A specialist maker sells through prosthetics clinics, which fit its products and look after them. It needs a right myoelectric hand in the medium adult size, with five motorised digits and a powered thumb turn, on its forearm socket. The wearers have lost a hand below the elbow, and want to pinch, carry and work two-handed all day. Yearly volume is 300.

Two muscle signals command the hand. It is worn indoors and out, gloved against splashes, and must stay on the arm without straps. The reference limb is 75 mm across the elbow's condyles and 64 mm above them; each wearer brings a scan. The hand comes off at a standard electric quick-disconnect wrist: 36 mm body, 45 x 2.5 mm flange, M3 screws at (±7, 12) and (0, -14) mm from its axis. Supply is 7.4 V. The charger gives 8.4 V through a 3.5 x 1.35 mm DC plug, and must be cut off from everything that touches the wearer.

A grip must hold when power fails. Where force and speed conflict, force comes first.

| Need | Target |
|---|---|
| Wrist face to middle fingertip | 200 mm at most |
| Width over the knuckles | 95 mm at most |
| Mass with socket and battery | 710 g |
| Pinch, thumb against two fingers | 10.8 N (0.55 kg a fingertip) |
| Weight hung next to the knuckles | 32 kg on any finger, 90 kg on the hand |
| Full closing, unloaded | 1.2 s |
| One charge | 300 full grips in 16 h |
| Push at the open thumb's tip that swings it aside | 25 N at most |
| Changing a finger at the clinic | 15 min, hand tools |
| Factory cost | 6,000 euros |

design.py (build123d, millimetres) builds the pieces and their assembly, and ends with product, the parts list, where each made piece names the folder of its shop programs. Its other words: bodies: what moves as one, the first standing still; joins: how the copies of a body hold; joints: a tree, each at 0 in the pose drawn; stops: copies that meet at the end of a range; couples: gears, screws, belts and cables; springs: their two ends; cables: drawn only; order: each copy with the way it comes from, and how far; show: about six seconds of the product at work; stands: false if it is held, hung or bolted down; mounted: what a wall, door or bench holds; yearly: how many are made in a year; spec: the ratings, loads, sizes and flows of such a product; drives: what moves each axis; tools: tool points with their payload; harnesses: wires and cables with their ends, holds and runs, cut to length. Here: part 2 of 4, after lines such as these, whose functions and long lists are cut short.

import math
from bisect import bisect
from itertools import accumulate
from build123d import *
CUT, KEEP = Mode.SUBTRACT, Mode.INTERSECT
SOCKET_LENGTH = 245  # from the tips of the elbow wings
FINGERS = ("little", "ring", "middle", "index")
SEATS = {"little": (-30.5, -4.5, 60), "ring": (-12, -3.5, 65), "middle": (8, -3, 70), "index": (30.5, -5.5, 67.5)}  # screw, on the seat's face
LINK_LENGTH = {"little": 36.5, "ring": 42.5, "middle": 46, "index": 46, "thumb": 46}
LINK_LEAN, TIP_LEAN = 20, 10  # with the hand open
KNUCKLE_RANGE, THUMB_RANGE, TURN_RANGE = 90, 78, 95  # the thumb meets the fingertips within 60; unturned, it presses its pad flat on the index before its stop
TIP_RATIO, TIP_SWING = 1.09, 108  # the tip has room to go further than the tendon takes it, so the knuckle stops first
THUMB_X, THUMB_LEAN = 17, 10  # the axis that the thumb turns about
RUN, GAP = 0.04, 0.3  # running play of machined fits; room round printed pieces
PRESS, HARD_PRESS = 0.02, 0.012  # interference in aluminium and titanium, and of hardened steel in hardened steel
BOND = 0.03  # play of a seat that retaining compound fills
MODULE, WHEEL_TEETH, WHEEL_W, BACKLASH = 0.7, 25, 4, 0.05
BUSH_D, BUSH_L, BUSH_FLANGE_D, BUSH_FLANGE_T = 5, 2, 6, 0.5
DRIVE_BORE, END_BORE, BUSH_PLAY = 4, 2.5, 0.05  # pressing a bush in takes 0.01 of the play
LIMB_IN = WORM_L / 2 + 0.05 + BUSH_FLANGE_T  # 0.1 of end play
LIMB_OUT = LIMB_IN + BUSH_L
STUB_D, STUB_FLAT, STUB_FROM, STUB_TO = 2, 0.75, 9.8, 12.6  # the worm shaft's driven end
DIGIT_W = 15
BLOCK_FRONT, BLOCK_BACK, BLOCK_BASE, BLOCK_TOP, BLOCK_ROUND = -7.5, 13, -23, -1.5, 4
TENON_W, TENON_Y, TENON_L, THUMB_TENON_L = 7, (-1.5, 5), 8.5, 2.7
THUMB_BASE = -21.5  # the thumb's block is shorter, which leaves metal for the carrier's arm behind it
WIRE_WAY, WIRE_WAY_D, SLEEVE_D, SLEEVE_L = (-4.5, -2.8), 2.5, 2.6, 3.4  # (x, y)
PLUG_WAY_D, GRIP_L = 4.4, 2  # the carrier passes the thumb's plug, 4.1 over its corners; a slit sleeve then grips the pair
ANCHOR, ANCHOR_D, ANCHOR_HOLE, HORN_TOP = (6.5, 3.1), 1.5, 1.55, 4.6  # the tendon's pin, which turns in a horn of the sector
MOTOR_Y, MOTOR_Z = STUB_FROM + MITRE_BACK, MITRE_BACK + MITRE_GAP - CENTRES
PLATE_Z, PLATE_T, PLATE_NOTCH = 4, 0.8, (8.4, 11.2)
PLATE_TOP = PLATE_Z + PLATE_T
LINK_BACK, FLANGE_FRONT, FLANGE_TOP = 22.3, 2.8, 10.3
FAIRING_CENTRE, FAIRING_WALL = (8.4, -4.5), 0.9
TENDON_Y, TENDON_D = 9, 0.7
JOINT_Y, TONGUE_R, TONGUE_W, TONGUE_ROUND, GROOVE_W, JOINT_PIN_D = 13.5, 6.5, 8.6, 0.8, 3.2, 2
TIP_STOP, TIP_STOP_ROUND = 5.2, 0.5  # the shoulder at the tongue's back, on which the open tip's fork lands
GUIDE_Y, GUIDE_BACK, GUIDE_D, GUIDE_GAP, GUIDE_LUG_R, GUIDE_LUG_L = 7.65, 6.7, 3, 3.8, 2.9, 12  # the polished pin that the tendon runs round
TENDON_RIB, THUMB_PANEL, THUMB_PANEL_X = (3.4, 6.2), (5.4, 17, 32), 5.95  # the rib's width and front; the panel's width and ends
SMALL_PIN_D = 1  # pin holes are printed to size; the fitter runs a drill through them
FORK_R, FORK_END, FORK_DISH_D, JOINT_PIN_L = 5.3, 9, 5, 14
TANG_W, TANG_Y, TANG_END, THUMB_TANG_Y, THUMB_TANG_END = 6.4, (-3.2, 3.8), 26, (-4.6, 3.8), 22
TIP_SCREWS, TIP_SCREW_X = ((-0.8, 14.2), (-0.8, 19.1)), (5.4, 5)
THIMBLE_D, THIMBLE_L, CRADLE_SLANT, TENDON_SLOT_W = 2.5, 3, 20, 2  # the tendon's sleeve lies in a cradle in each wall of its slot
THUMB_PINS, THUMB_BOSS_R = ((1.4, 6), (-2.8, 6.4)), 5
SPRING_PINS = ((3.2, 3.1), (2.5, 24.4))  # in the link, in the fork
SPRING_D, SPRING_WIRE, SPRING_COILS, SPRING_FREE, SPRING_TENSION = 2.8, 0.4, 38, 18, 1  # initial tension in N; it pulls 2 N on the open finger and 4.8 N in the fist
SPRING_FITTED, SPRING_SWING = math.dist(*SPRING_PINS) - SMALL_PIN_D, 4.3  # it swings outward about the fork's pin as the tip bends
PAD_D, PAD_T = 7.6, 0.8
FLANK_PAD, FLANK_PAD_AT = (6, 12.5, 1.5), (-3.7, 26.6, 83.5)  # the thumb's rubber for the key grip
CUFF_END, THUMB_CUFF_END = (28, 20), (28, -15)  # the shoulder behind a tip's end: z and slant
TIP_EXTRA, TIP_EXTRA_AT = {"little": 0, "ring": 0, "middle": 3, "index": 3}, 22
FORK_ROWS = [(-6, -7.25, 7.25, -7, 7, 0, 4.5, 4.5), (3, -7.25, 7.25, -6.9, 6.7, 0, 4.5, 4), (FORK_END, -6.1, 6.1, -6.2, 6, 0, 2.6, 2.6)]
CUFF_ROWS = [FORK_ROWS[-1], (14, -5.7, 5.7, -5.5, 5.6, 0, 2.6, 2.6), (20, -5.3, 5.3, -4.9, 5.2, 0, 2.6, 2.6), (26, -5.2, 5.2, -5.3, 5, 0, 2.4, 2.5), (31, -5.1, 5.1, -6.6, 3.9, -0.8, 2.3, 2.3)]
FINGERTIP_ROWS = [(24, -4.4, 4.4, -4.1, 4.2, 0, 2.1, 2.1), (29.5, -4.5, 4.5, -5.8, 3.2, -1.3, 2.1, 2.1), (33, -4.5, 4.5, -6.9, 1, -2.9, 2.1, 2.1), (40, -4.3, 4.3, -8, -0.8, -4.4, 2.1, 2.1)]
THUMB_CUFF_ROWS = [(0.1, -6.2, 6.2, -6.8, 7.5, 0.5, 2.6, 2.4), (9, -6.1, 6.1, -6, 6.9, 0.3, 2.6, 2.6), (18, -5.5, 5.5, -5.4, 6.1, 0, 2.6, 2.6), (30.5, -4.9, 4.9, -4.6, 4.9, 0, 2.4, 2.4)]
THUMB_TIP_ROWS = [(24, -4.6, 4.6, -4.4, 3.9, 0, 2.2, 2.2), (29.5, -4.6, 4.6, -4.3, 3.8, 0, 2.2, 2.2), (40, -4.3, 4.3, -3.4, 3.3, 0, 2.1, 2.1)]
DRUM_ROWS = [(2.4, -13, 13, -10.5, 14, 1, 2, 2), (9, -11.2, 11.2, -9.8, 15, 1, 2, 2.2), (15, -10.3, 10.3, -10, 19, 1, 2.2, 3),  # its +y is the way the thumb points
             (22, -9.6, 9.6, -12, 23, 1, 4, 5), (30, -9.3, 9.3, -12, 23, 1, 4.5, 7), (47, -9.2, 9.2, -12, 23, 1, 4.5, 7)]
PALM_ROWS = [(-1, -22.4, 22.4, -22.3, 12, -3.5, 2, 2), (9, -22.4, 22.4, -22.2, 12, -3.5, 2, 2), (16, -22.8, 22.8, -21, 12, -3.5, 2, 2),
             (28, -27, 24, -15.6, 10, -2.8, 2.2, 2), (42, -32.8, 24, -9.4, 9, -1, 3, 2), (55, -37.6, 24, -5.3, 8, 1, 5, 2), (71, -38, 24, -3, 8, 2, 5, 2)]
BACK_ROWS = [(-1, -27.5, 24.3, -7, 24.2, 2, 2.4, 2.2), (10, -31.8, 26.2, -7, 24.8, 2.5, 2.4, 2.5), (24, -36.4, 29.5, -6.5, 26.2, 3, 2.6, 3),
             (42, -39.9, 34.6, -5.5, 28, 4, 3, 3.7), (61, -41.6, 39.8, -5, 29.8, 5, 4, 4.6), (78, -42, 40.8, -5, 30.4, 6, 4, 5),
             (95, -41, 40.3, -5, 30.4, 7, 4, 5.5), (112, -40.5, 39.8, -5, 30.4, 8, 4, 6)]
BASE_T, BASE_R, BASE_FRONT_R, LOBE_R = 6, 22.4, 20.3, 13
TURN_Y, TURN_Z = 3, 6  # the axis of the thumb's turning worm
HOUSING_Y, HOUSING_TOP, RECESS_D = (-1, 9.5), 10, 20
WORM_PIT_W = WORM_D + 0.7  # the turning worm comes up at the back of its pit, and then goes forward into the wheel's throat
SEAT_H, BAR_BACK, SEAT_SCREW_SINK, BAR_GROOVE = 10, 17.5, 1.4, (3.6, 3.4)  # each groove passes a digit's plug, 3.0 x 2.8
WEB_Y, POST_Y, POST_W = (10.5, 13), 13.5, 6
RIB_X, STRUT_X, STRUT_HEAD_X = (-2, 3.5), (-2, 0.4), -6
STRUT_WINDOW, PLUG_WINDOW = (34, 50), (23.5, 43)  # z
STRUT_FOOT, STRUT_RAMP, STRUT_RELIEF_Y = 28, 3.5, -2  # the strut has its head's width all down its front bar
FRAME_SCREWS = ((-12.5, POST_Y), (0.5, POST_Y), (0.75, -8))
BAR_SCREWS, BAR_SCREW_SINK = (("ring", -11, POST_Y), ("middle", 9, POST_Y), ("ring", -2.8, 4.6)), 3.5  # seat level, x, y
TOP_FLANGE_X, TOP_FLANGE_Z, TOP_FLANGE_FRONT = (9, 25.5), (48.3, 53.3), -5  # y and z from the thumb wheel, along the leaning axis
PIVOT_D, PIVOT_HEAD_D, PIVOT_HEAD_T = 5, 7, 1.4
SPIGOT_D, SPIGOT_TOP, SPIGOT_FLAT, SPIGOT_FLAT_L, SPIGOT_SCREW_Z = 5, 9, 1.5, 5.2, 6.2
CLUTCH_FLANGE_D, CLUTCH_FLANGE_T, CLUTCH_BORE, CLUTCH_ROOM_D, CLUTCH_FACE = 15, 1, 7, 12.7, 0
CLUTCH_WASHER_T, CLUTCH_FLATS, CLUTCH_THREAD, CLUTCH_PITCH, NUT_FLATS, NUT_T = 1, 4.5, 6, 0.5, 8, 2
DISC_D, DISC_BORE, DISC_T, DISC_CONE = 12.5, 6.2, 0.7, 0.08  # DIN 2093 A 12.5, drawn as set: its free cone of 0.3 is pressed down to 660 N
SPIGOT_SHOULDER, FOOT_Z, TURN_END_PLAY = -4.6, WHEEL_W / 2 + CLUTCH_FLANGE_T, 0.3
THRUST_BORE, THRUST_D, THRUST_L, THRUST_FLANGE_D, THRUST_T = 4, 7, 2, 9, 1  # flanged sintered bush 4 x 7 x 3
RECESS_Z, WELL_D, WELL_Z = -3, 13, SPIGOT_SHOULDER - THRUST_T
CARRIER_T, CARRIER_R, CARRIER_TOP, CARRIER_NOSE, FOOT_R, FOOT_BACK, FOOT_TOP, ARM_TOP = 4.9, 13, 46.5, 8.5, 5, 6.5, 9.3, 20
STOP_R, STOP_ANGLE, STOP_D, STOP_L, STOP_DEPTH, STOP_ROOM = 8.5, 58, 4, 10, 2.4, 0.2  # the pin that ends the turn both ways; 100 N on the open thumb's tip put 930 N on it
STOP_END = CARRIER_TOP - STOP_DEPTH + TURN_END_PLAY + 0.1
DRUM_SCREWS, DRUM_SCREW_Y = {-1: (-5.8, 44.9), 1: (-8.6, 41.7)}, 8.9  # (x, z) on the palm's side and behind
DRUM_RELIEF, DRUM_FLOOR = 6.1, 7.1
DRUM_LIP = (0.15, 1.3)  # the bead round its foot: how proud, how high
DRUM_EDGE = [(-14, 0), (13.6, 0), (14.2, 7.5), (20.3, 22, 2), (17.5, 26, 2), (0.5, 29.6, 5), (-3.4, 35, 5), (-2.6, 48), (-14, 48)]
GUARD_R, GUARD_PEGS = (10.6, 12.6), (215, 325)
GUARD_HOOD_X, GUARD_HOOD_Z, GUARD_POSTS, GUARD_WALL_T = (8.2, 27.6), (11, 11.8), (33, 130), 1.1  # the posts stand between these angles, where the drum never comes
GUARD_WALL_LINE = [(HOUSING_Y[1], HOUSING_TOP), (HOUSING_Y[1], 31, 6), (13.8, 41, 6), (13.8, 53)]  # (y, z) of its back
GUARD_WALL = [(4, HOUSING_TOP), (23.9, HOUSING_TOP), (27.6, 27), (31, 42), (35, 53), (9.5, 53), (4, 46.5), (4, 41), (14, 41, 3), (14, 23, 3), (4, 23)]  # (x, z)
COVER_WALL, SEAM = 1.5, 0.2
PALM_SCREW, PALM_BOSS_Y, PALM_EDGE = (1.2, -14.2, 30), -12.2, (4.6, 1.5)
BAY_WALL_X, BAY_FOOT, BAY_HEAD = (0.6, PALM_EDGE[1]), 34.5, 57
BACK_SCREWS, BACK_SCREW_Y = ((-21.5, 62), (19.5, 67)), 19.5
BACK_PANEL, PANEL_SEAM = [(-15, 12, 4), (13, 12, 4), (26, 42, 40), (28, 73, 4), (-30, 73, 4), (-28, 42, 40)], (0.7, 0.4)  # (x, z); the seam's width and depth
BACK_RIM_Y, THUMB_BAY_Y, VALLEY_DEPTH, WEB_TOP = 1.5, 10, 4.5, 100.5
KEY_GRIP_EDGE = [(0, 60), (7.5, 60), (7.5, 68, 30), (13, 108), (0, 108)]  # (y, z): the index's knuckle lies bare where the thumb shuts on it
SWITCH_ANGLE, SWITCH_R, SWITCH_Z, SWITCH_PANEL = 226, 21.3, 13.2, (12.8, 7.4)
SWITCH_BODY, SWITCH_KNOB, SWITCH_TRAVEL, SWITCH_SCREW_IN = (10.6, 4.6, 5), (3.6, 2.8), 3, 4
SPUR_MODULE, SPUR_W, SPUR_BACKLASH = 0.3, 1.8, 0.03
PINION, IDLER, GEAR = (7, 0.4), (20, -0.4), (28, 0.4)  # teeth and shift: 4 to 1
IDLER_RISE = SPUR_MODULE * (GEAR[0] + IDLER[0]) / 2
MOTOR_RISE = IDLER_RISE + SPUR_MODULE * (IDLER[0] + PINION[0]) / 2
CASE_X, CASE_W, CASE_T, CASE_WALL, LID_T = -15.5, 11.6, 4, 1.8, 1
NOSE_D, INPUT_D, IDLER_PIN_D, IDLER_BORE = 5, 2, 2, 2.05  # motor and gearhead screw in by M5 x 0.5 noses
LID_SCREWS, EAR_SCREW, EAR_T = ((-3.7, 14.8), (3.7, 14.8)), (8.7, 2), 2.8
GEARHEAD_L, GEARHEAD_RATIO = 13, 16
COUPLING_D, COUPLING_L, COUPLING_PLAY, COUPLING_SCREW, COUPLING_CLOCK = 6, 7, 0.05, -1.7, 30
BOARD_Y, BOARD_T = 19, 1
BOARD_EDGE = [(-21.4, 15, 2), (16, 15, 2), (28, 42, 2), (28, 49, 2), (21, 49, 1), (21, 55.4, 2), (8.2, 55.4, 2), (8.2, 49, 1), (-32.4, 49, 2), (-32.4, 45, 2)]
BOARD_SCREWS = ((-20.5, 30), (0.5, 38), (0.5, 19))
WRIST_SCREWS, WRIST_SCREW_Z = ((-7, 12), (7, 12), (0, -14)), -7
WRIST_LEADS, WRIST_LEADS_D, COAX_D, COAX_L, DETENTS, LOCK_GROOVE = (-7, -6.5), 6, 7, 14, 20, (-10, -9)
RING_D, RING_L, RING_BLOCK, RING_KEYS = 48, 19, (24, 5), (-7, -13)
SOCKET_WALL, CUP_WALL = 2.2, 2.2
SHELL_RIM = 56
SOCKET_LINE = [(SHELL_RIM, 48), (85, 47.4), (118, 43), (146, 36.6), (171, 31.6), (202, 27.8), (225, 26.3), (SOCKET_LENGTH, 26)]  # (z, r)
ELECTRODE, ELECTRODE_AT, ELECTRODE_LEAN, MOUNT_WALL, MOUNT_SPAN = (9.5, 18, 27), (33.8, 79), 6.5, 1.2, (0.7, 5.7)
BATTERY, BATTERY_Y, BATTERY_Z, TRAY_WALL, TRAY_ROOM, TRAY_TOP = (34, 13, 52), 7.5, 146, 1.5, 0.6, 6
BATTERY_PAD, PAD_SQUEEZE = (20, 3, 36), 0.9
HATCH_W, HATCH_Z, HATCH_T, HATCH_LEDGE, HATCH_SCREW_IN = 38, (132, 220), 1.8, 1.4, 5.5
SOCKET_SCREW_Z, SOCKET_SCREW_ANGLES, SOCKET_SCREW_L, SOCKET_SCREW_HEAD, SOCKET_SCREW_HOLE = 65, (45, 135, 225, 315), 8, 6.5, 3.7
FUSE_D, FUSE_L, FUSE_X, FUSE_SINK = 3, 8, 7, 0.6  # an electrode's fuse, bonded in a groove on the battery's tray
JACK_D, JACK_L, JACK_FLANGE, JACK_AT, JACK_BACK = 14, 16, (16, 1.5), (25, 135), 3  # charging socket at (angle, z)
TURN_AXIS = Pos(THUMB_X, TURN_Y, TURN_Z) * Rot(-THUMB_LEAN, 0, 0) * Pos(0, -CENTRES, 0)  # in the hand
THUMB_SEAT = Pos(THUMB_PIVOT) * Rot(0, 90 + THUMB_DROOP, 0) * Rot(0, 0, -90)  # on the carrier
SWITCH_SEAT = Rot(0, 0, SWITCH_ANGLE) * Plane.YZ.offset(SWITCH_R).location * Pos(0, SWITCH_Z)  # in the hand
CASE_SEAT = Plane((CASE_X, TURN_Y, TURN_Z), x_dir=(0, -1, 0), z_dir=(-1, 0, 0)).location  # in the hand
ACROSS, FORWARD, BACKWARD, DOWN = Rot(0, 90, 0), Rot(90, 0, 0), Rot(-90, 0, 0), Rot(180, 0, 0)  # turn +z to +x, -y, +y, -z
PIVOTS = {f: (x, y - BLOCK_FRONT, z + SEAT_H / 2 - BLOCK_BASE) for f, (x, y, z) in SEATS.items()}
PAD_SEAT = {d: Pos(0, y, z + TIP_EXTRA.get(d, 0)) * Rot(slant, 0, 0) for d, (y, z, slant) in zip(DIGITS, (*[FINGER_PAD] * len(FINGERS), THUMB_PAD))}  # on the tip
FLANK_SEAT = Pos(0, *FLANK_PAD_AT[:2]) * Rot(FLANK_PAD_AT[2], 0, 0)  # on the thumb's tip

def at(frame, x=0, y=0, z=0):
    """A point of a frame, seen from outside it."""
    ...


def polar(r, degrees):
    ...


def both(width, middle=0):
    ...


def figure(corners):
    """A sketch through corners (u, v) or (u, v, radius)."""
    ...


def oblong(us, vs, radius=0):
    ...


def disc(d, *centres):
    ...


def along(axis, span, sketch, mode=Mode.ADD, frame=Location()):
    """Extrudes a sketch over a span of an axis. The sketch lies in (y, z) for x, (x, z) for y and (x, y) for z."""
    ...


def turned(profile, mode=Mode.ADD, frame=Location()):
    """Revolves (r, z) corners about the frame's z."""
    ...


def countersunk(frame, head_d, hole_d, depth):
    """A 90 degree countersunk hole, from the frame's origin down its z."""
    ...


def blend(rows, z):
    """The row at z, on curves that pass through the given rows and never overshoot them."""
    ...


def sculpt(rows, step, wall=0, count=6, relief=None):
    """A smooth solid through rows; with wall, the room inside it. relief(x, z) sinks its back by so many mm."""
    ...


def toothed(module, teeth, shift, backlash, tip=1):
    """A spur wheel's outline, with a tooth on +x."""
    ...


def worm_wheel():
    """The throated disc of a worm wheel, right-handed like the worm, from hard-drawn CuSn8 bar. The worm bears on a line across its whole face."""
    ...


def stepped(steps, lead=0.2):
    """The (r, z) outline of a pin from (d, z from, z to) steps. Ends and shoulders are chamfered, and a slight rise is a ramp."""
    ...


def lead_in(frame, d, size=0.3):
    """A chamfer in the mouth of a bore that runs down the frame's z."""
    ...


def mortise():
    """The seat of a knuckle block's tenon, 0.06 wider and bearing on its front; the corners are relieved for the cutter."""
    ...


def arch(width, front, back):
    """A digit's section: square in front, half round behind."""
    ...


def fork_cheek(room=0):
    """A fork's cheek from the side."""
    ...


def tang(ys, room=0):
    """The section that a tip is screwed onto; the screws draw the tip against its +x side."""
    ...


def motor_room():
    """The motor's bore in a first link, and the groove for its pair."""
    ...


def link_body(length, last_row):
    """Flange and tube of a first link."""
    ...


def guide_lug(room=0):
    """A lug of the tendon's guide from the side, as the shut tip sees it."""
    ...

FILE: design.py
def finger_link(length):
    joint, guide = Pos(0, JOINT_Y, length) * Rot(TIP_LEAN, 0, 0), length - GUIDE_BACK
    low, high = both(2 * GUIDE_LUG_R, guide)
    with BuildPart() as link:
        add(link_body(length, (length - 0.5, -5.9, 5.9, 7.6, 20.2, JOINT_Y + 1, 2.8, 2.6)))
        for side in (-1, 1):
            for swing in (0, TIP_SWING):
                along("x", (side * TONGUE_W / 2, side * DIGIT_W), fork_cheek(GAP), CUT, joint * Rot(swing, 0, 0))
        turned([(0, -TONGUE_W / 2), *[(TONGUE_R, x, TONGUE_ROUND) for x in both(TONGUE_W)], (0, TONGUE_W / 2)], frame=joint * ACROSS)
        with BuildPart():  # the shoulder takes a push on the open finger off the tendon
            along("z", (0, TIP_STOP), oblong(both(TONGUE_W), (0, TONGUE_R), TONGUE_ROUND), frame=joint)
            along("x", both(DIGIT_W), figure([(0, 0), (TONGUE_R, 0), (TONGUE_R, TIP_STOP, TIP_STOP_ROUND), (0, TIP_STOP)]), KEEP, joint)
        along("x", both(TONGUE_W - 0.2), guide_lug(), frame=joint * Rot(TIP_SWING, 0, 0))
        along("z", (FLANGE_TOP - 1, guide), oblong(both(TENDON_RIB[0]), (TENDON_RIB[1], TENDON_Y), 1.3))
        motor_room()
        # the tendon's way: a funnel, a groove beside the motor, the pocket round the guide and the slot in the tongue
        along("x", both(2), figure([(ANCHOR[0] - 1.2, PLATE_TOP), (TENDON_Y - 0.6, FLANGE_TOP + 0.5, 6), (TENDON_Y - 0.6, length), (TENDON_Y + 1.2, length), (TENDON_Y + 1.2, PLATE_TOP)]), CUT)
        along("x", both(GUIDE_GAP), figure([(0, low - 6), (TENDON_RIB[1] - 0.1, low - 6), (TENDON_RIB[1] - 0.1, low), (TENDON_Y, low), (TENDON_Y, high + GAP), (0, high + GAP)]), CUT)
        along("x", both(GROOVE_W), oblong((0, 25), (length - 4.4, length + 10)), CUT)
        along("x", both(DIGIT_W), disc(JOINT_PIN_D + 0.2), CUT, joint)
        along("x", both(DIGIT_W), disc(SMALL_PIN_D, SPRING_PINS[0]), CUT, joint)
        along("x", both(DIGIT_W), disc(GUIDE_D, (GUIDE_Y, guide)), CUT)
    return link.part


def make_long_link():
    return finger_link(LINK_LENGTH["middle"])


def make_ring_link():
    return finger_link(LINK_LENGTH["ring"])


def make_little_link():
    return finger_link(LINK_LENGTH["little"])


def make_thumb_link():
    length = LINK_LENGTH["thumb"]
    joint = Pos(0, JOINT_Y, length) * Rot(TIP_LEAN, 0, 0)
    with BuildPart() as link:
        add(link_body(length, (length + 2, -6.2, 6.2, 6.5, 21, JOINT_Y + 0.5, 2.6, 2.4)))
        along("z", (0, 5), disc(30), CUT, joint)
        motor_room()
        for side in (-1, 1):
            along("x", (side * TONGUE_W / 2, side * DIGIT_W), disc(2 * THUMB_BOSS_R + GAP), CUT, joint)
            along("x", (side * THUMB_PANEL_X, side * DIGIT_W), oblong(both(THUMB_PANEL[0], MOTOR_Y), THUMB_PANEL[1:], 2.6), CUT)
        along("z", (0, FORK_END), tang(THUMB_TANG_Y), frame=joint)
        along("z", (FORK_END, THUMB_TANG_END), tang(TANG_Y), frame=joint)
        along("x", both(DIGIT_W), disc(JOINT_PIN_D, *THUMB_PINS), CUT, joint)
        along("x", both(DIGIT_W), disc(1.6, *TIP_SCREWS), CUT, joint)
    return link.part


def make_tip_fork():
    inside = both(TONGUE_W + 0.4)
    with BuildPart() as fork:
        add(sculpt(FORK_ROWS, 2.5))
        along("x", both(20), fork_cheek(), KEEP)
        along("z", (FORK_END, TANG_END), tang(TANG_Y))
        chamfer(fork.edges().group_by(Axis.Z)[-1], 0.5)
        along("x", inside, disc(2 * (TONGUE_R + GAP)), CUT)
        along("x", inside, figure([(-10, 0), (-1.1, 0), (-1.1, 7.6), (-3, FORK_END), (-10, FORK_END)]), CUT)
        along("x", inside, oblong((0, 10), (-8, TIP_STOP)), CUT)
        along("x", inside, guide_lug(GAP), CUT)
        for side in (-1, 1):
            along("x", (side * JOINT_PIN_L / 2, side * DIGIT_W), disc(FORK_DISH_D), CUT)
        # the spring lies in a groove in the back; the tendon comes in at the front and ends on a thimble, through which the first screw passes
        along("x", both(GROOVE_W), oblong((1, 8), (0, TANG_END)), CUT)
        along("x", both(TENDON_SLOT_W), figure([(1, 11.8), (-0.5, 11.8), (0, 6), (-8, 6), (-8, 16.4), (1, 16.4)]), CUT)
        along("x", both(THIMBLE_L + 0.1), arch(THIMBLE_D + RUN, -TANG_W, (THIMBLE_D + RUN) / 2).moved(Pos(TIP_SCREWS[0]) * Rot(0, 0, -90 - CRADLE_SLANT)), CUT)
        along("x", both(20), disc(JOINT_PIN_D), CUT)
        along("x", both(20), disc(SMALL_PIN_D, SPRING_PINS[1]), CUT)
        along("x", both(20), disc(1.6, *TIP_SCREWS), CUT)
    return fork.part


def tip_screw_holes():
    """The first screw crosses the tendon's slot, and so goes on into the tip's far wall."""
    for x, screw in zip(TIP_SCREW_X, TIP_SCREWS):
        countersunk(Pos(x, *screw) * ACROSS, 4, 2.2, 3)
    along("x", (TIP_SCREW_X[0] - 10.5, 0), disc(1.6, TIP_SCREWS[0]), CUT)


def fingertip(finger):
    stretched = lambda rows: [(z + TIP_EXTRA[finger] * (z > TIP_EXTRA_AT), *row) for z, *row in rows]
    with BuildPart() as tip:
        add(sculpt(stretched(CUFF_ROWS), 1.7))
        along("z", (0, 10), disc(20), CUT, Pos(0, 0, CUFF_END[0] + TIP_EXTRA[finger]) * Rot(CUFF_END[1], 0, 0))
        add(sculpt(stretched(FINGERTIP_ROWS), 1.7))
        along("z", (0, 10), disc(20), CUT, PAD_SEAT[finger])
        along("z", (FORK_END - 1, TANG_END + GAP), tang(TANG_Y, 0.1), CUT)
        along("x", both(TONGUE_W + 0.4), guide_lug(GAP), CUT)
        along("z", (FORK_END - TANG_END, 0), arch(SPRING_D + GAP, -2, (SPRING_D + GAP) / 2), CUT, Pos(0, *SPRING_PINS[1]) * Rot(SPRING_SWING, 0, 0))  # clears the spring
        tip_screw_holes()
    return tip.part


def make_fingertip():
    return fingertip("ring")


def make_long_fingertip():
    return fingertip("middle")


def make_touch_tip():
    return fingertip("index")


def make_thumb_tip():
    with BuildPart() as tip:
        add(sculpt(THUMB_CUFF_ROWS, 1.7))
        along("z", (0, 10), disc(20), CUT, Pos(0, 0, THUMB_CUFF_END[0]) * Rot(THUMB_CUFF_END[1], 0, 0))
        add(sculpt(THUMB_TIP_ROWS, 1.7))
        along("z", (0, 10), disc(20), CUT, PAD_SEAT["thumb"])
        along("z", (0, 5), oblong(both(20), (-FLANK_PAD[1] / 2 - 0.1, 20)), CUT, FLANK_SEAT)
        for side in (-90, 90):
            turned([(0, TONGUE_W / 2 + 0.1), (THUMB_BOSS_R, TONGUE_W / 2 + 0.1), (THUMB_BOSS_R, 7, 0.6), (0, 7)], frame=Rot(0, side, 0) * Rot(0, 0, 90 - side))
        along("z", (-1, FORK_END + GAP), tang(THUMB_TANG_Y, 0.1), CUT)
        along("z", (0, THUMB_TANG_END + GAP), tang(TANG_Y, 0.1), CUT)
        along("x", both(20), disc(JOINT_PIN_D, *THUMB_PINS), CUT)
        tip_screw_holes()
    return tip.part


def make_tip_pad():
    with BuildPart() as pad:
        along("z", (0, PAD_T), disc(PAD_D))
    return pad.part


def make_flank_pad():
    with BuildPart() as pad:
        along("z", (0, FLANK_PAD[2]), oblong(both(FLANK_PAD[0]), both(FLANK_PAD[1]), 2))
    return pad.part


def make_return_spring():
    with BuildPart() as spring:
        along("z", (0, SPRING_FITTED), disc(SPRING_D))
        along("z", (0, SPRING_FITTED), disc(SPRING_D - 2 * SPRING_WIRE), CUT)
    return spring.part


# ================================================================ Chassis
WHEEL_CENTRE = tuple(at(TURN_AXIS)[:2])
GUARD_HOLES = [tuple(at(Pos(WHEEL_CENTRE), *polar(sum(GUARD_R) / 2, a))[:2]) for a in GUARD_PEGS]
EAR_HOLE = tuple(at(CASE_SEAT, EAR_SCREW[0], 0, EAR_SCREW[1])[:2])
SWITCH_HOLE = polar(SWITCH_R - SWITCH_SCREW_IN, SWITCH_ANGLE)

def make_base_plate():
    edge, front = THUMB_X + LOBE_R, WHEEL_CENTRE[1] - LOBE_R
    slot = both(CASE_W + 0.1, TURN_Y)
    with BuildPart() as plate:
        with BuildSketch():
            Circle(BASE_R)
            add(oblong(both(60), (-30, TURN_Y)), mode=CUT)
            Circle(BASE_FRONT_R)
            add(figure([(PALM_EDGE[0] + SEAM, front, 0.5), (edge, front, LOBE_R), (edge, HOUSING_Y[1], 2), (PALM_EDGE[0] + SEAM, HOUSING_Y[1])]))
        extrude(amount=BASE_T)
        along("z", (0, BASE_T), disc(3, (PALM_EDGE[0] + SEAM - 1.4, 0.5 - BASE_FRONT_R)), CUT)  # relief for the palm cover's corner
        # worm housing, and the beds of the coupling and the gearhead
        along("z", (BASE_T, HOUSING_TOP), figure([(THUMB_X - LIMB_OUT, HOUSING_Y[0]), (edge, HOUSING_Y[0]), (edge, HOUSING_Y[1], 2), (THUMB_X - LIMB_OUT, HOUSING_Y[1])]))
        along("z", (0, HOUSING_TOP), oblong(both(2 * LIMB_IN, THUMB_X), both(WORM_PIT_W, TURN_Y), 1.6), CUT)
        along("x", (THUMB_X - LIMB_OUT, edge), disc(BUSH_D, (TURN_Y, TURN_Z)), CUT)
        along("z", (2, BASE_T), oblong((-5, THUMB_X - LIMB_OUT), both(8.4, TURN_Y), 1.6), CUT)
        along("z", (0, BASE_T), oblong((-30, CASE_X + GEARHEAD_L + 1.5), slot, 1.6), CUT)
        # the thumb wheel's recess, the well for the clutch's nut, and the bush
        along("z", (RECESS_Z, 10), disc(RECESS_D), CUT, TURN_AXIS)
        along("z", (WELL_Z, 0), disc(WELL_D), CUT, TURN_AXIS)
        along("z", (-12, 0), disc(THRUST_D), CUT, TURN_AXIS)
        lead_in(TURN_AXIS * Pos(0, 0, WELL_Z), THRUST_D)
        along("z", (0, BASE_T), disc(3, *WRIST_SCREWS), CUT)  # M3
        along("z", (0, BASE_T), disc(2, EAR_HOLE), CUT)  # M2
        along("z", (0, BASE_T), disc(WRIST_LEADS_D, WRIST_LEADS), CUT)
        along("z", (0, BASE_T), disc(1.5, *GUARD_HOLES), CUT)
        for screw in FRAME_SCREWS:
            countersunk(Pos(screw) * DOWN, 6.72, 3.2, BASE_T)
        countersunk(Pos(SWITCH_HOLE) * DOWN, 4, 2.2, BASE_T)
    return plate.part


def seat_base(finger):
    return SEATS[finger][2] - SEAT_H / 2


def make_palm_frame():
    middle, left, shelf = both(POST_W, BAR_SCREWS[1][1]), FRAME_SCREWS[0][0] - POST_W / 2, seat_base("ring")
    with BuildPart() as strut:  # takes grip and carried load from the seat bar down to the rib; the thumb's pair swings in its window
        along("y", both(40), figure([(STRUT_X[1], STRUT_FOOT), (STRUT_X[1], shelf), (STRUT_HEAD_X, shelf), (STRUT_HEAD_X, STRUT_WINDOW[0], 1), (STRUT_X[0], STRUT_WINDOW[0] - STRUT_RAMP, 5.2), (STRUT_X[0], STRUT_FOOT)]))
        along("x", both(40), figure([(PALM_BOSS_Y + 1, STRUT_FOOT), (PALM_BOSS_Y + 1, 33), (-7.3, 42, 20), (-3.9, 52, 20), (-2.4, shelf), (WEB_Y[1], shelf), (WEB_Y[1], STRUT_FOOT)]), KEEP)
        along("x", both(40), figure([(-5.4, STRUT_WINDOW[0], 4.1), *[(WEB_Y[0], z, 4.1) for z in STRUT_WINDOW], (0, STRUT_WINDOW[1], 4.1)]), CUT)
        along("x", (STRUT_HEAD_X, STRUT_X[0]), oblong((STRUT_RELIEF_Y, WEB_Y[1]), PLUG_WINDOW), CUT)  # the way to the plugs
    with BuildPart() as frame:
        # the flange that holds the thumb's top pivot
        along("z", TOP_FLANGE_Z, oblong([x - THUMB_X for x in TOP_FLANGE_X], (TOP_FLANGE_FRONT, 20), 2), frame=TURN_AXIS)
        along("z", (shelf - 3, shelf), oblong(TOP_FLANGE_X, (0, WEB_Y[1])))
        along("y", (WEB_Y[1], 30), disc(200), CUT)
        along("z", TOP_FLANGE_Z, disc(PIVOT_D), CUT, TURN_AXIS)
        lead_in(TURN_AXIS * Pos(0, 0, TOP_FLANGE_Z[1]), PIVOT_D)
        along("z", (STOP_END, STOP_END + STOP_L), disc(STOP_D - PRESS, polar(STOP_R, STOP_ANGLE)), CUT, TURN_AXIS)
        # web, with a window for the plugs
        along("y", WEB_Y, figure([(left, BASE_T), (RIB_X[1], BASE_T), (RIB_X[1], 47, 4), (TOP_FLANGE_X[0] - 1, 53.2, 4), (TOP_FLANGE_X[1], 53.2), (TOP_FLANGE_X[1], shelf), (middle[1], shelf, 2.1),
                                  (middle[1], seat_base("middle")), (middle[0], seat_base("middle")), (middle[0], shelf, 2.1), (-19, shelf), (-19, 53, 4), (-23.5, 44, 4), (-23.5, 26, 4), (left, 15, 4)]))
        along("y", WEB_Y, oblong((-17.5, RIB_X[0]), PLUG_WINDOW, 2.1), CUT)
        # the rib arches over the turning motor and carries the palm cover
        along("x", RIB_X, figure([(-11, BASE_T), (-5, BASE_T), (-5, 23.5, 5), (WEB_Y[0], 23.5, 4.1), (WEB_Y[0], 19), (WEB_Y[1], 19), (WEB_Y[1], 34), (WEB_Y[0], 34), (WEB_Y[0], 29, 4.1), (-3, 29, 5), (-5, 33, 1), (PALM_BOSS_Y + 1, 33), (PALM_BOSS_Y, 32), (PALM_BOSS_Y, 26), (-11, 20)]))
        add(strut.part)
        along("y", (PALM_BOSS_Y, PALM_BOSS_Y + 5), disc(2.5, PALM_SCREW[::2]), CUT)  # M2.5
        along("y", (PALM_BOSS_Y, PALM_BOSS_Y + 6), disc(2.05, PALM_SCREW[::2]), CUT)
        # feet and posts, tapped M3
        for (x, y), top in zip(FRAME_SCREWS, (BASE_T + 10, BOARD_SCREWS[2][1])):
            along("z", (BASE_T, top), oblong(both(POST_W, x), both(POST_W, y)))
        along("z", (BASE_T, BASE_T + 7), disc(3, *FRAME_SCREWS), CUT)
        along("z", (BASE_T, BASE_T + 8), disc(2.5, *FRAME_SCREWS), CUT)
        for finger, x, y in BAR_SCREWS:
            top = seat_base(finger)
            if y == POST_Y:
                along("z", (top - 10, top), oblong(both(POST_W, x), both(POST_W, y)))
            along("z", (top - 7, top), disc(3, (x, y)), CUT)
            along("z", (top - 8, top), disc(2.5, (x, y)), CUT)
        along("y", (WEB_Y[1], BOARD_Y - BOARD_T), disc(4.5, *BOARD_SCREWS))
        along("y", (WEB_Y[0], BOARD_Y), disc(2, *BOARD_SCREWS), CUT)  # M2
    return frame.part


def make_seat_bar():
    with BuildPart() as bar:
        for x, y, z in SEATS.values():
            left, right = both(DIGIT_W, x)
            along("z", both(SEAT_H, z), figure([(left, y, BLOCK_ROUND), (right, y, BLOCK_ROUND), (right, BAR_BACK), (left, BAR_BACK)]))
        for a, b in zip(SEATS.values(), list(SEATS.values())[1:]):
            along("z", both(SEAT_H, min(a[2], b[2])), oblong((a[0] + DIGIT_W / 2, b[0] - DIGIT_W / 2), (max(a[1], b[1]) + BLOCK_ROUND, BAR_BACK)))
        for finger, (x, y, z) in SEATS.items():
            seat, lane = Pos(*PIVOTS[finger][:2], z), both(BAR_GROOVE[0], WIRE_WAY[0])
            along("z", both(SEAT_H), mortise(), CUT, seat)
            along("z", both(SEAT_H), oblong(lane, (WIRE_WAY[1] - 1.5, 1.5), 1.4), CUT, seat)  # the digit's plug passes the mortise, and its pair then lies here
            along("z", (-SEAT_H / 2, BAR_GROOVE[1] - SEAT_H / 2), oblong(lane, (WIRE_WAY[1], 20)), CUT, seat)
            along("y", (y, y - BLOCK_FRONT), disc(3.2, (x, z)), CUT)
            along("y", (y, y + SEAT_SCREW_SINK), disc(6, (x, z)), CUT)
        for finger, x, y in BAR_SCREWS:
            top = seat_base(finger) + SEAT_H
            along("z", (top - SEAT_H, top), disc(3.2, (x, y)), CUT)
            along("z", (top - BAR_SCREW_SINK, top), disc(6, (x, y)), CUT)
        along("y", (BAR_BACK - 5, BAR_BACK), disc(2.5, *BACK_SCREWS), CUT)  # M2.5
        along("y", (BAR_BACK - 6, BAR_BACK), disc(2.05, *BACK_SCREWS), CUT)
    return bar.part


def make_thumb_carrier():
    seat = lambda y, z: tuple(at(THUMB_SEAT, 0, y, z)[::2])
    back, foot, roof = THUMB_BASE - CARRIER_T, FOOT_Z, BLOCK_FRONT - 1
    with BuildPart() as carrier:
        # foot, cranked arm, seat and top arm from the side; then their plan
        along("y", both(DIGIT_W), figure([(FOOT_R, foot), (FOOT_R, FOOT_TOP), (-1.5, FOOT_TOP + 1.5, 3), (*seat(BLOCK_BACK + 2, THUMB_BASE), 3), (*seat(roof, THUMB_BASE), 1.1), seat(roof, 0), (seat(roof, 0)[0], CARRIER_TOP),
                                          (seat(-11, back)[0], CARRIER_TOP, 1), (*seat(BLOCK_BACK + 3.5, back), 3), (-FOOT_BACK, 9.5, 3), (-FOOT_BACK, foot)]))
        along("z", (0, CARRIER_TOP), disc(2 * CARRIER_R), KEEP)
        along("z", (0, CARRIER_TOP), figure([(-20, -DIGIT_W / 2), (CARRIER_NOSE, -DIGIT_W / 2, 11), (CARRIER_NOSE, DIGIT_W / 2, 1), (-20, DIGIT_W / 2)]), KEEP)
        with BuildSketch():
            Circle(2 * CARRIER_R)
            add(arch(2 * FOOT_R, -20, FOOT_R).moved(Rot(0, 0, -90)), mode=CUT)
        extrude(amount=ARM_TOP, mode=CUT)
        along("z", (0, FOOT_TOP + 5), disc(SPIGOT_D), CUT)
        lead_in(Pos(0, 0, foot) * DOWN, SPIGOT_D)
        along("x", (-FOOT_BACK, 0), disc(4, (0, SPIGOT_SCREW_Z)), CUT)  # M4
        along("z", (40, CARRIER_TOP), disc(BUSH_D), CUT)
        with BuildSketch(Plane.XY.offset(CARRIER_TOP)):  # the stop pin's notch
            add(figure([(0, 0), *[polar(2 * CARRIER_R, STOP_ANGLE + TURN_RANGE * k / 2) for k in range(3)]]))
            Circle(STOP_R - STOP_D / 2 - STOP_ROOM + 0.02, mode=CUT)
            add(oblong((-STOP_D, 0), (-STOP_D / 3, STOP_D)).moved(Pos(polar(STOP_R, STOP_ANGLE + TURN_RANGE))))
            for angle, inward in ((STOP_ANGLE, 1), (STOP_ANGLE + TURN_RANGE, -1)):  # each end cups the pin
                add(disc(STOP_D + 2 * STOP_ROOM, (STOP_R, inward * (STOP_ROOM - 0.03))).moved(Rot(0, 0, angle)))
        extrude(amount=-STOP_DEPTH, mode=CUT)
        along("z", (THUMB_BASE - THUMB_TENON_L - 0.1, THUMB_BASE), mortise(), CUT, THUMB_SEAT)
        along("z", (back - 1, THUMB_BASE), disc(PLUG_WAY_D, WIRE_WAY), CUT, THUMB_SEAT)
        countersunk(THUMB_SEAT * Pos(0, sum(TENON_Y) / 2, back) * DOWN, 6.72, 3.2, CARRIER_T)
        for side, screw in DRUM_SCREWS.items():
            along("y", (side * 2.3, side * DIGIT_W / 2), disc(1.25, screw), CUT)
            along("y", (side * 3.1, side * DIGIT_W / 2), disc(1.6, screw), CUT)  # M1.6
    return carrier.part


SPIGOT_STEPS = {"journal": (THRUST_BORE - RUN, WELL_Z - THRUST_L, SPIGOT_SHOULDER), "thread": (CLUTCH_THREAD, SPIGOT_SHOULDER, CLUTCH_FACE + 0.2), "seat": (CLUTCH_BORE - RUN, CLUTCH_FACE + 0.2, WHEEL_W / 2),
                "flange": (CLUTCH_FLANGE_D, WHEEL_W / 2, FOOT_Z), "stub": (SPIGOT_D - PRESS, FOOT_Z, SPIGOT_TOP)}
SPIGOT = stepped(list(SPIGOT_STEPS.values()), 0.3)
PIVOT_SHOULDER = CARRIER_TOP + BUSH_FLANGE_T + TURN_END_PLAY
TOP_PIVOT = stepped([(DRIVE_BORE - BUSH_PLAY, CARRIER_TOP - BUSH_L - 0.5, PIVOT_SHOULDER), (PIVOT_D + PRESS, PIVOT_SHOULDER, TOP_FLANGE_Z[1]), (PIVOT_HEAD_D, TOP_FLANGE_Z[1], TOP_FLANGE_Z[1] + PIVOT_HEAD_T)])


def make_spigot():
    with BuildPart() as spigot:
        turned(SPIGOT)
        along("z", (SPIGOT_TOP - SPIGOT_FLAT_L, SPIGOT_TOP), oblong((SPIGOT_FLAT, SPIGOT_D), both(SPIGOT_D)), CUT)
        for side in (-1, 1):  # two flats key the clutch washer
            along("z", SPIGOT_STEPS["thread"][1:], oblong((side * CLUTCH_FLATS / 2, side * CLUTCH_THREAD), both(CLUTCH_THREAD)), CUT)
    return spigot.part


def make_top_pivot():
    with BuildPart() as pivot:
        turned(TOP_PIVOT)
    return pivot.part


def make_thumb_wheel():
    with BuildPart() as wheel:
        add(worm_wheel())
        along("z", both(WHEEL_W), disc(CLUTCH_BORE), CUT)
        along("z", (-WHEEL_W / 2, CLUTCH_FACE), disc(CLUTCH_ROOM_D), CUT)
    return wheel.part


def make_clutch_washer():
    with BuildPart() as washer:
        along("z", (0, CLUTCH_WASHER_T), disc(DISC_D - 0.1))
        with BuildSketch():
            Circle(CLUTCH_THREAD / 2 + 0.05)
            Rectangle(CLUTCH_FLATS + 0.1, DISC_D, mode=KEEP)
        extrude(amount=CLUTCH_WASHER_T, mode=CUT)
    return washer.part


def case_outline():
    return oblong(both(CASE_W), (-CASE_W / 2, MOTOR_RISE + CASE_W / 2), 1)


def make_transfer_case():
    with BuildPart() as case:
        along("z", (0, CASE_T), case_outline())
        along("z", (0, CASE_T), oblong((0, EAR_SCREW[0] + 2), (0, EAR_T)))
        along("z", (0, CASE_T), disc(1.7, (CASE_W / 2 + 0.86, -0.2)), CUT)  # relief under the ear
        for d, rise in ((10, 0), (7.2, IDLER_RISE), (5.4, MOTOR_RISE)):
            along("z", (CASE_WALL, CASE_T), disc(d, (0, rise)), CUT)
        along("z", (0, CASE_T), disc(NOSE_D, (0, 0), (0, MOTOR_RISE)), CUT)  # M5 x 0.5
        along("z", (0, CASE_T), disc(IDLER_PIN_D, (0, IDLER_RISE)), CUT)
        along("z", (0, CASE_T), disc(1.6, *LID_SCREWS), CUT)  # M1.6
        along("y", (0, EAR_T), disc(2.2, EAR_SCREW), CUT)
    return case.part


def make_transfer_lid():
    with BuildPart() as lid:
        along("z", (0, LID_T), case_outline())
        along("z", (0, LID_T), disc(1.8, *LID_SCREWS), CUT)
    return lid.part


def spur(teeth, shift, bore):
    with BuildPart() as wheel:
        along("z", (0, SPUR_W), toothed(SPUR_MODULE, teeth, shift, SPUR_BACKLASH))
        along("z", (0, SPUR_W), disc(bore), CUT)
    return wheel.part


def make_idler_gear():
    return spur(*IDLER, IDLER_BORE)


def make_transfer_gear():
    return spur(*GEAR, INPUT_D)


COUPLING, COUPLING_BORE, COUPLING_FLAT = stepped([(COUPLING_D, *both(COUPLING_L))], 0.3), STUB_D + COUPLING_PLAY, STUB_FLAT + COUPLING_PLAY / 2


def make_coupling():
    """It is fast on the worm's shaft only. The gearhead's shaft slides in the greased D bore, so the worm's thrust stays in the worm's own bushes."""
    with BuildPart() as sleeve:
        turned(COUPLING)
        with BuildSketch():
            Circle(COUPLING_BORE / 2)
            add(oblong((COUPLING_FLAT, STUB_D), both(STUB_D)), mode=CUT)
        extrude(amount=COUPLING_L / 2, both=True, mode=CUT)
        along("x", (0, COUPLING_D), disc(2, (0, COUPLING_SCREW)), CUT)  # M2
    return sleeve.part


def make_control_board():
    with BuildPart() as board:
        along("z", (0, BOARD_T), figure(BOARD_EDGE))
        along("z", (0, BOARD_T), disc(2.2, *BOARD_SCREWS), CUT)
    return board.part


# ================================================================ Covers
def make_thumb_drum():
    lane, foot = both(DIGIT_W + 2 * GAP), DRUM_ROWS[0]
    with BuildPart() as slot:  # its floor follows the round of the fairing
        along("y", lane, figure([(30, DRUM_FLOOR), (4, DRUM_FLOOR), (-5, ARM_TOP - 1), (-20, ARM_TOP - 1), (-20, 50), (30, 50)]))
        along("x", both(60), oblong(lane, (DRUM_FLOOR, 60), 5), KEEP)
    with BuildPart() as drum:
        add(sculpt(DRUM_ROWS, 3, count=9).moved(Rot(0, 0, -90)))
        add(sculpt([foot, (foot[0] + DRUM_LIP[1], *foot[1:])], DRUM_LIP[1], -DRUM_LIP[0], 9).moved(Rot(0, 0, -90)))
        along("y", both(30), figure(DRUM_EDGE), KEEP)
        add(slot.part, mode=CUT)
        along("z", (0, ARM_TOP), arch(2 * FOOT_R + 0.2, -20, FOOT_R + 0.1), CUT, Rot(0, 0, -90))
        along("z", (0, FOOT_Z + GAP), disc(CLUTCH_FLANGE_D + 2 * GAP), CUT)
        along("z", (0, DRUM_RELIEF), figure([(0, 0), *[polar(30, a) for a in (GUARD_POSTS[0] - 5, 95, 160, GUARD_POSTS[1] + TURN_RANGE + 5)]]), CUT)  # clears the worm's hood
        along("z", (STOP_END - 2 * GAP, 50), oblong(both(40), (0, 20)), CUT)  # the rear cheek passes under the stop pin
        for side, (x, z) in DRUM_SCREWS.items():
            along("y", (side * DIGIT_W / 2, side * (DRUM_SCREW_Y - 0.1)), disc(4, (x, z)))
            countersunk(Pos(x, side * DRUM_SCREW_Y, z) * Rot(-90 * side, 0, 0), 3, 1.8, 2)
    return drum.part


def make_wheel_guard():
    (low, high), (front, back) = GUARD_HOOD_Z, HOUSING_Y
    with BuildPart() as guard:
        along("z", (BASE_T, 15), disc(2 * GUARD_R[1], WHEEL_CENTRE))
        along("z", (DRUM_ROWS[0][0] - 0.4, 20), disc(40), CUT, TURN_AXIS)
        # two posts carry the hood, which lies on the worm's housing and ends at the carrier's foot
        with BuildPart():
            along("z", (BASE_T, high), oblong(GUARD_HOOD_X, (front - 3, front + 1.5)))
            along("z", (BASE_T, high), figure([(0, 0), *[polar(30, a) for a in GUARD_POSTS]]), KEEP, Pos(WHEEL_CENTRE))
        along("z", (BASE_T, 15), disc(2 * GUARD_R[0], WHEEL_CENTRE), CUT)
        along("z", (BASE_T, HOUSING_TOP), oblong((THUMB_X - LIMB_OUT - SEAM, 40), (front - SEAM, 20)), CUT)
        along("z", (BASE_T, HOUSING_TOP), oblong((0, THUMB_X), both(DRIVE_BORE + 2 * GAP, TURN_Y)), CUT)  # clears the worm's shaft
        with BuildPart():
            along("z", (HOUSING_TOP, high), oblong(GUARD_HOOD_X, (front + 1, back)))
            along("z", (HOUSING_TOP, high), disc(2 * GUARD_R[0] - 1.4, WHEEL_CENTRE), CUT)
        along("z", (HOUSING_TOP, low), oblong(both(2 * LIMB_IN, THUMB_X), both(WORM_PIT_W, TURN_Y)), CUT)
        with BuildPart():
            along("x", (0, 40), figure([*GUARD_WALL_LINE, *[(y - GUARD_WALL_T, *rest) for y, *rest in GUARD_WALL_LINE[::-1]]]))
            along("y", (0, BOARD_Y), figure(GUARD_WALL), KEEP)
        for x in both(LIMB_IN + LIMB_OUT, THUMB_X):
            along("x", both(1.2, x), figure([(back - 4.5, high), (back - GUARD_WALL_T, high), (back - GUARD_WALL_T, 22)]))
        along("z", (BASE_T - 2, BASE_T), disc(1.4, *GUARD_HOLES))
    return guard.part


def make_switch_holder():
    length, width, depth = SWITCH_BODY
    floor = BASE_T - SWITCH_Z
    with BuildPart() as holder:
        along("z", (-depth - 1, 0), oblong(both(SWITCH_PANEL[0]), both(SWITCH_PANEL[1]), 0.6))
        along("y", (floor, 0), oblong(both(7), both(4, -SWITCH_SCREW_IN)))
        along("z", (-depth - 1, -1), oblong(both(length + 0.2), both(width + 0.2)), CUT)
        along("z", (-1, 0), oblong(both(SWITCH_KNOB[0] + SWITCH_TRAVEL + 0.6), both(SWITCH_KNOB[1] + 0.6), 0.3), CUT)
        along("y", (floor, 0), disc(1.6, (0, -SWITCH_SCREW_IN)), CUT)
    return holder.part


def make_palm_cover():
    edge = [(-45, 0), (PALM_EDGE[0], 0), (PALM_EDGE[0], 35, 4), (PALM_EDGE[1], 41.5, 4), (PALM_EDGE[1], seat_base("middle") - SEAM)]
    tongues = [(low, high, SEATS[low][0] + DIGIT_W / 2 + 0.1, SEATS[high][0] - DIGIT_W / 2 - 0.1) for low, high in (("ring", "middle"), ("little", "ring"))]
    for low, high, left, right in tongues:  # one stands on each side of the ring finger's seat
        edge += [(right, seat_base(high) - SEAM), (right, seat_base(low) + SEAT_H), (left, seat_base(low) + SEAT_H), (left, seat_base(low) - SEAM)]
    edge.append((-45, seat_base("little") - SEAM))
    with BuildPart() as cover:
        add(sculpt(PALM_ROWS, 4, count=12))
        add(sculpt(PALM_ROWS, 4, COVER_WALL, 12), mode=CUT)
        along("x", both(100), figure([(-30, 0), *[(blend(PALM_ROWS, z)[5] - 0.4, z) for z in (0, 24, 55, 70.5)], (-30, 70.5)]), KEEP)
        along("y", (PALM_SCREW[1], PALM_BOSS_Y), disc(5.6, PALM_SCREW[::2]))
        along("y", (-30, 10), figure(edge), KEEP)
        for low, high, left, right in tongues:  # a rib behind it bears on the seat bar
            foot, bridge = seat_base(low), SEATS[high][1] + BLOCK_ROUND
            wall = [(blend(PALM_ROWS, z)[3] + 1.2, z) for z in (foot + 9, foot + GAP)]
            along("x", both(1.4, (left + right) / 2), figure([*wall, (bridge, foot + GAP), (bridge, foot + 9)]))
        # the wall of the thumb's bay covers the frame's strut
        bay, top = WEB_Y[0] - GAP, seat_base("ring") - SEAM
        along("x", BAY_WALL_X, figure([*[(blend(PALM_ROWS, z)[3] + 1, z) for z in (top, 52, 44, BAY_FOOT)], (-4.9, BAY_FOOT), (0.2, STRUT_WINDOW[1] - GAP, 4), (bay, STRUT_WINDOW[1] - GAP), (bay, top)]))
        along("y", (bay - 0.9, bay), figure([(BAY_WALL_X[0], 45), (RIB_X[1], 45), (RIB_X[1], BAY_HEAD), (TOP_FLANGE_X[0] - GAP, BAY_HEAD), (TOP_FLANGE_X[0] - GAP, top), (BAY_WALL_X[0], top)]))
        along("y", (PALM_BOSS_Y, 0), oblong((RIB_X[0] - GAP, 10), (20, 32.2)), CUT)
        along("y", (-30, PALM_SCREW[1]), disc(5, PALM_SCREW[::2]), CUT)
        along("y", (-30, 0), disc(2.7, PALM_SCREW[::2]), CUT)
        # the switch's window, eased so that the cover goes straight on
        window = oblong(both(SWITCH_PANEL[0] + 2 * SEAM), both(SWITCH_PANEL[1] + 2 * SEAM))
        along("z", (-7, 5), window, CUT, SWITCH_SEAT)
        extrude(window.moved(SWITCH_SEAT), 6, dir=(0, 1, 0), mode=CUT)
    return cover.part


HOOD_R = math.hypot(*FAIRING_CENTRE) + LINK_BACK - FAIRING_CENTRE[0] + GAP  # what a fairing sweeps
FINGER_GAPS = [(a[0] + DIGIT_W / 2, b[0] - DIGIT_W / 2, min(a[2], b[2])) for a, b in zip(PIVOTS.values(), list(PIVOTS.values())[1:])]


def knuckle_relief(x, z):
    """The back cover sinks into a valley between each two knuckles, and rolls over each knuckle."""
    crown = blend([(-45, PIVOTS["little"][2]), *[p[::2] for p in PIVOTS.values()], (45, PIVOTS["index"][2])], x)[1]
    rise = min(max((z - crown + 28) / 26, 0), 1)
    valleys = sum(math.exp(-((x - (a + b) / 2) / (2.2 + (b - a) / 3)) ** 2) for a, b, _ in FINGER_GAPS)
    return VALLEY_DEPTH * valleys * rise * rise * (3 - 2 * rise) + max(z - crown + 2, 0) ** 2 / (2.3 * HOOD_R)

def make_back_cover():
    lane, low = DIGIT_W + 2 * GAP, seat_base("little") - SEAM
    seam = [(blend(PALM_ROWS, z)[1] - SEAM, z) for z in (-1, 4, 9, 14, 19, 25, 31, 37, 43, 49, low)]
    stairs = [(x, seat_base(f) + SEAT_H + SEAM) for f, span in zip(FINGERS, ((-50, FINGER_GAPS[0][1] - GAP), (FINGER_GAPS[0][1] - GAP, FINGER_GAPS[1][1] - GAP),
              (FINGER_GAPS[1][1] - GAP, FINGER_GAPS[2][0] + GAP), (FINGER_GAPS[2][0] + GAP, 50))) for x in span]
    with BuildPart() as room:
        add(sculpt(BACK_ROWS, 4, COVER_WALL, 24, knuckle_relief))
        along("y", both(80), figure([(-50, -2), *stairs, (50, -2)]), KEEP)
    with BuildPart() as panel_seam:
        along("y", (BACK_RIM_Y + 10, 40), offset(figure(BACK_PANEL), PANEL_SEAM[0], mode=Mode.PRIVATE))
        along("y", (BACK_RIM_Y + 10, 40), figure(BACK_PANEL), CUT)
        add(sculpt(BACK_ROWS, 4, PANEL_SEAM[1], 24, knuckle_relief), mode=CUT)
    with BuildPart() as cover:
        add(sculpt(BACK_ROWS, 4, 0, 24, knuckle_relief))
        add(panel_seam.part, mode=CUT)
        add(room.part, mode=CUT)
        along("z", (-2, 0), disc(100), CUT)
        # open toward the palm, and cut back where the thumb swings
        with BuildSketch(Plane.XZ.offset(-BACK_RIM_Y)):
            with BuildLine():
                Spline(*seam)
                Polyline(seam[-1], (-38.6, low), (-46, low + 16), (-46, 120), (50, 120), (50, -1), seam[0])
            make_face()
        extrude(amount=20, dir=(0, -1, 0), mode=CUT)
        along("x", (10, 50), figure([(0, -1), (THUMB_BAY_Y, -1), (THUMB_BAY_Y, 14, 6), (7.5, 22, 6), (7.5, 61), (0, 61)]), CUT)
        along("x", (SEATS["index"][0], 50), figure(KEY_GRIP_EDGE), CUT)
        # a hood round each knuckle, ending under the link's plate
        for finger, (left, right) in zip(FINGERS, zip([-50, *(g[1] - 1.5 for g in FINGER_GAPS[:2]), FINGER_GAPS[2][0] + 1.5], [*(g[1] - 1.5 for g in FINGER_GAPS[:2]), FINGER_GAPS[2][0] + 1.5, 50])):
            pivot = Pos(PIVOTS[finger])
            along("z", (BLOCK_BASE - 1, 0), arch(lane, -10, HOOD_R), CUT, pivot)
            revolve(arch(lane, 0, HOOD_R).moved(pivot), Axis(PIVOTS[finger], (1, 0, 0)), 180, mode=CUT)
            along("z", (BLOCK_BASE - SEAT_H - SEAM, BLOCK_BASE), oblong(both(lane), (-10, BAR_BACK + SEAM - PIVOTS[finger][1])), CUT, pivot)
            along("z", (PLATE_Z - SEAM, 40), oblong((left - PIVOTS[finger][0], right - PIVOTS[finger][0]), (-20, 45)), CUT, pivot * Rot(LINK_LEAN, 0, 0))
        for left, right, z in FINGER_GAPS:
            along("x", (left, right), figure([(0, z - 4), (13, z - 2, 3), (15, z + 20), (0, z + 20)]), CUT)
        for left, right, _ in FINGER_GAPS[1:]:
            along("y", (0, 40), oblong((left + 1.5, right - 1.5), (WEB_TOP, 120), 0.9), CUT)
        for screw in BACK_SCREWS:
            along("y", (BAR_BACK, 28.6), disc(7.6, screw))
            along("y", (BACK_SCREW_Y, 40), disc(5.2, screw), CUT)
            along("y", (0, 40), disc(2.7, screw), CUT)
    return cover.part


# ================================================================ Socket
def on_shell(angle, z, proud=-GAP):
    """A frame at the shell's outside: its z points out, and its y toward the wrist."""
    r = blend(SOCKET_LINE, z)[1]
    taper = (blend(SOCKET_LINE, z - 1)[1] - blend(SOCKET_LINE, z + 1)[1]) / 2
    return Rot(0, 0, angle) * Plane((r, 0, z), x_dir=(0, 1, 0), z_dir=(1, 0, taper)).offset(proud).location


SOCKET_SCREWS = [on_shell(angle, SOCKET_SCREW_Z) for angle in SOCKET_SCREW_ANGLES]
HATCH_SCREWS = [on_shell(90, HATCH_Z[0] + HATCH_SCREW_IN), on_shell(90, HATCH_Z[1] - HATCH_SCREW_IN) * Rot(0, 0, 180)]
JACK = on_shell(*JACK_AT, GAP)
TRAY_FLOOR, PAD_BACK = both(BATTERY[1] + 2 * (BATTERY_PAD[1] - PAD_SQUEEZE), BATTERY_Y)  # the battery is squeezed between two foam pads
FUSES = [Pos(side * FUSE_X, TRAY_TOP - FUSE_D, BATTERY_Z + BATTERY[2] + TRAY_ROOM + TRAY_WALL + FUSE_D / 2 - FUSE_SINK) * Rot(0, 90 * side, 0) for side in (1, -1)]


def spun(line, mode=Mode.ADD):
    """Revolves all that lies inside a smooth line through (r, z) points."""
    with BuildSketch(Plane.XZ, mode=Mode.PRIVATE) as half:
        with BuildLine():
            Spline(*line)
            Polyline(line[-1], (0, line[-1][1]), (0, line[0][1]), line[0])
        make_face()
    revolve(half.sketch, Axis.Z, mode=mode)


def forearm(depth, mode=Mode.ADD, top=SOCKET_LENGTH):
    """All that lies deeper than depth under the shell's outside."""
    spun([(r - depth, z) for z, r in (blend(SOCKET_LINE, SHELL_RIM + (top - SHELL_RIM) * k / 16) for k in range(17))], mode)


def hatch_outline(room=0):
    return oblong(both(HATCH_W + 2 * room), (HATCH_Z[0] - room, HATCH_Z[1] + room), 5 + room)


def screw_pilot(place):
    along("z", (-SOCKET_SCREW_L - 0.7, 0), disc(2.8), CUT, place)


def make_socket():
    seat, tray = SOCKET_LENGTH - RING_L, (TRAY_FLOOR - TRAY_WALL, TRAY_TOP)
    bay = lambda room: oblong(both(BATTERY[0] + 2 * room), (BATTERY_Z - room, BATTERY_Z + BATTERY[2] + room))
    with BuildPart() as fittings:
        # the hatch's ledge with a lug for each screw, and the battery's tray on two ribs
        along("y", (0, 50), hatch_outline(2))
        along("y", (0, 50), hatch_outline(-HATCH_LEDGE), CUT)
        forearm(SOCKET_WALL + 1.6, CUT)
        for place in HATCH_SCREWS:
            along("z", (-SOCKET_SCREW_L - 0.5, 0), oblong(both(8), (-HATCH_SCREW_IN - 1, 4), 3), frame=place)
        along("y", tray, bay(TRAY_ROOM + TRAY_WALL))
        for z in both(BATTERY[2] + 2 * TRAY_ROOM + TRAY_WALL, BATTERY_Z + BATTERY[2] / 2):
            along("y", tray, oblong(both(100), both(TRAY_WALL, z)))
        along("y", (TRAY_FLOOR, TRAY_TOP), bay(TRAY_ROOM), CUT)
        for place in FUSES:
            along("z", (-1, FUSE_L + 1), disc(FUSE_D + BOND), CUT, place)
        forearm(HATCH_T, KEEP)
    with BuildPart() as socket:
        forearm(0)
        fillet(socket.edges().sort_by(Axis.Z)[-1], 1.2)
        forearm(SOCKET_WALL, CUT, seat - 3)
        along("z", (seat - 3, seat), disc(RING_D - 3), CUT)
        along("z", (seat, SOCKET_LENGTH), disc(RING_D + 0.2), CUT)
        for z in RING_KEYS:  # the resin fills these grooves and the ring's, and locks the two together
            along("z", both(2, SOCKET_LENGTH + z), disc(RING_D + 1.2), CUT)
        along("y", (0, 50), hatch_outline(), CUT)
        add(fittings.part)
        along("z", (-5, 0), disc(JACK_FLANGE[0] + 2), frame=JACK)
        along("z", (-6, 0), disc(JACK_D + 0.1), CUT, JACK)
        for place in SOCKET_SCREWS:
            countersunk(place, SOCKET_SCREW_HEAD, SOCKET_SCREW_HOLE, 2 * SOCKET_WALL)
        for place in HATCH_SCREWS:
            screw_pilot(place)
    return socket.part


def make_battery_hatch():
    width, _, length = BATTERY_PAD
    with BuildPart() as hatch:
        along("y", (0, 50), hatch_outline(-GAP))
        forearm(HATCH_T, CUT)
        # a bridge carries the foam that holds the battery in its tray
        with BuildPart():
            for inset, mode in ((0, Mode.ADD), (TRAY_WALL, CUT)):
                along("z", both(length, BATTERY_Z + BATTERY[2] / 2), oblong(both(width - 2 * inset), (PAD_BACK + inset, 50)), mode)
        forearm(0, KEEP)
        for place in HATCH_SCREWS:
            countersunk(place, SOCKET_SCREW_HEAD, SOCKET_SCREW_HOLE, 2 * SOCKET_WALL)
    return hatch.part


def electrode_outline(room=0):
    return oblong(both(ELECTRODE[1] + 2 * room), both(ELECTRODE[2] + 2 * room), 3 + room)
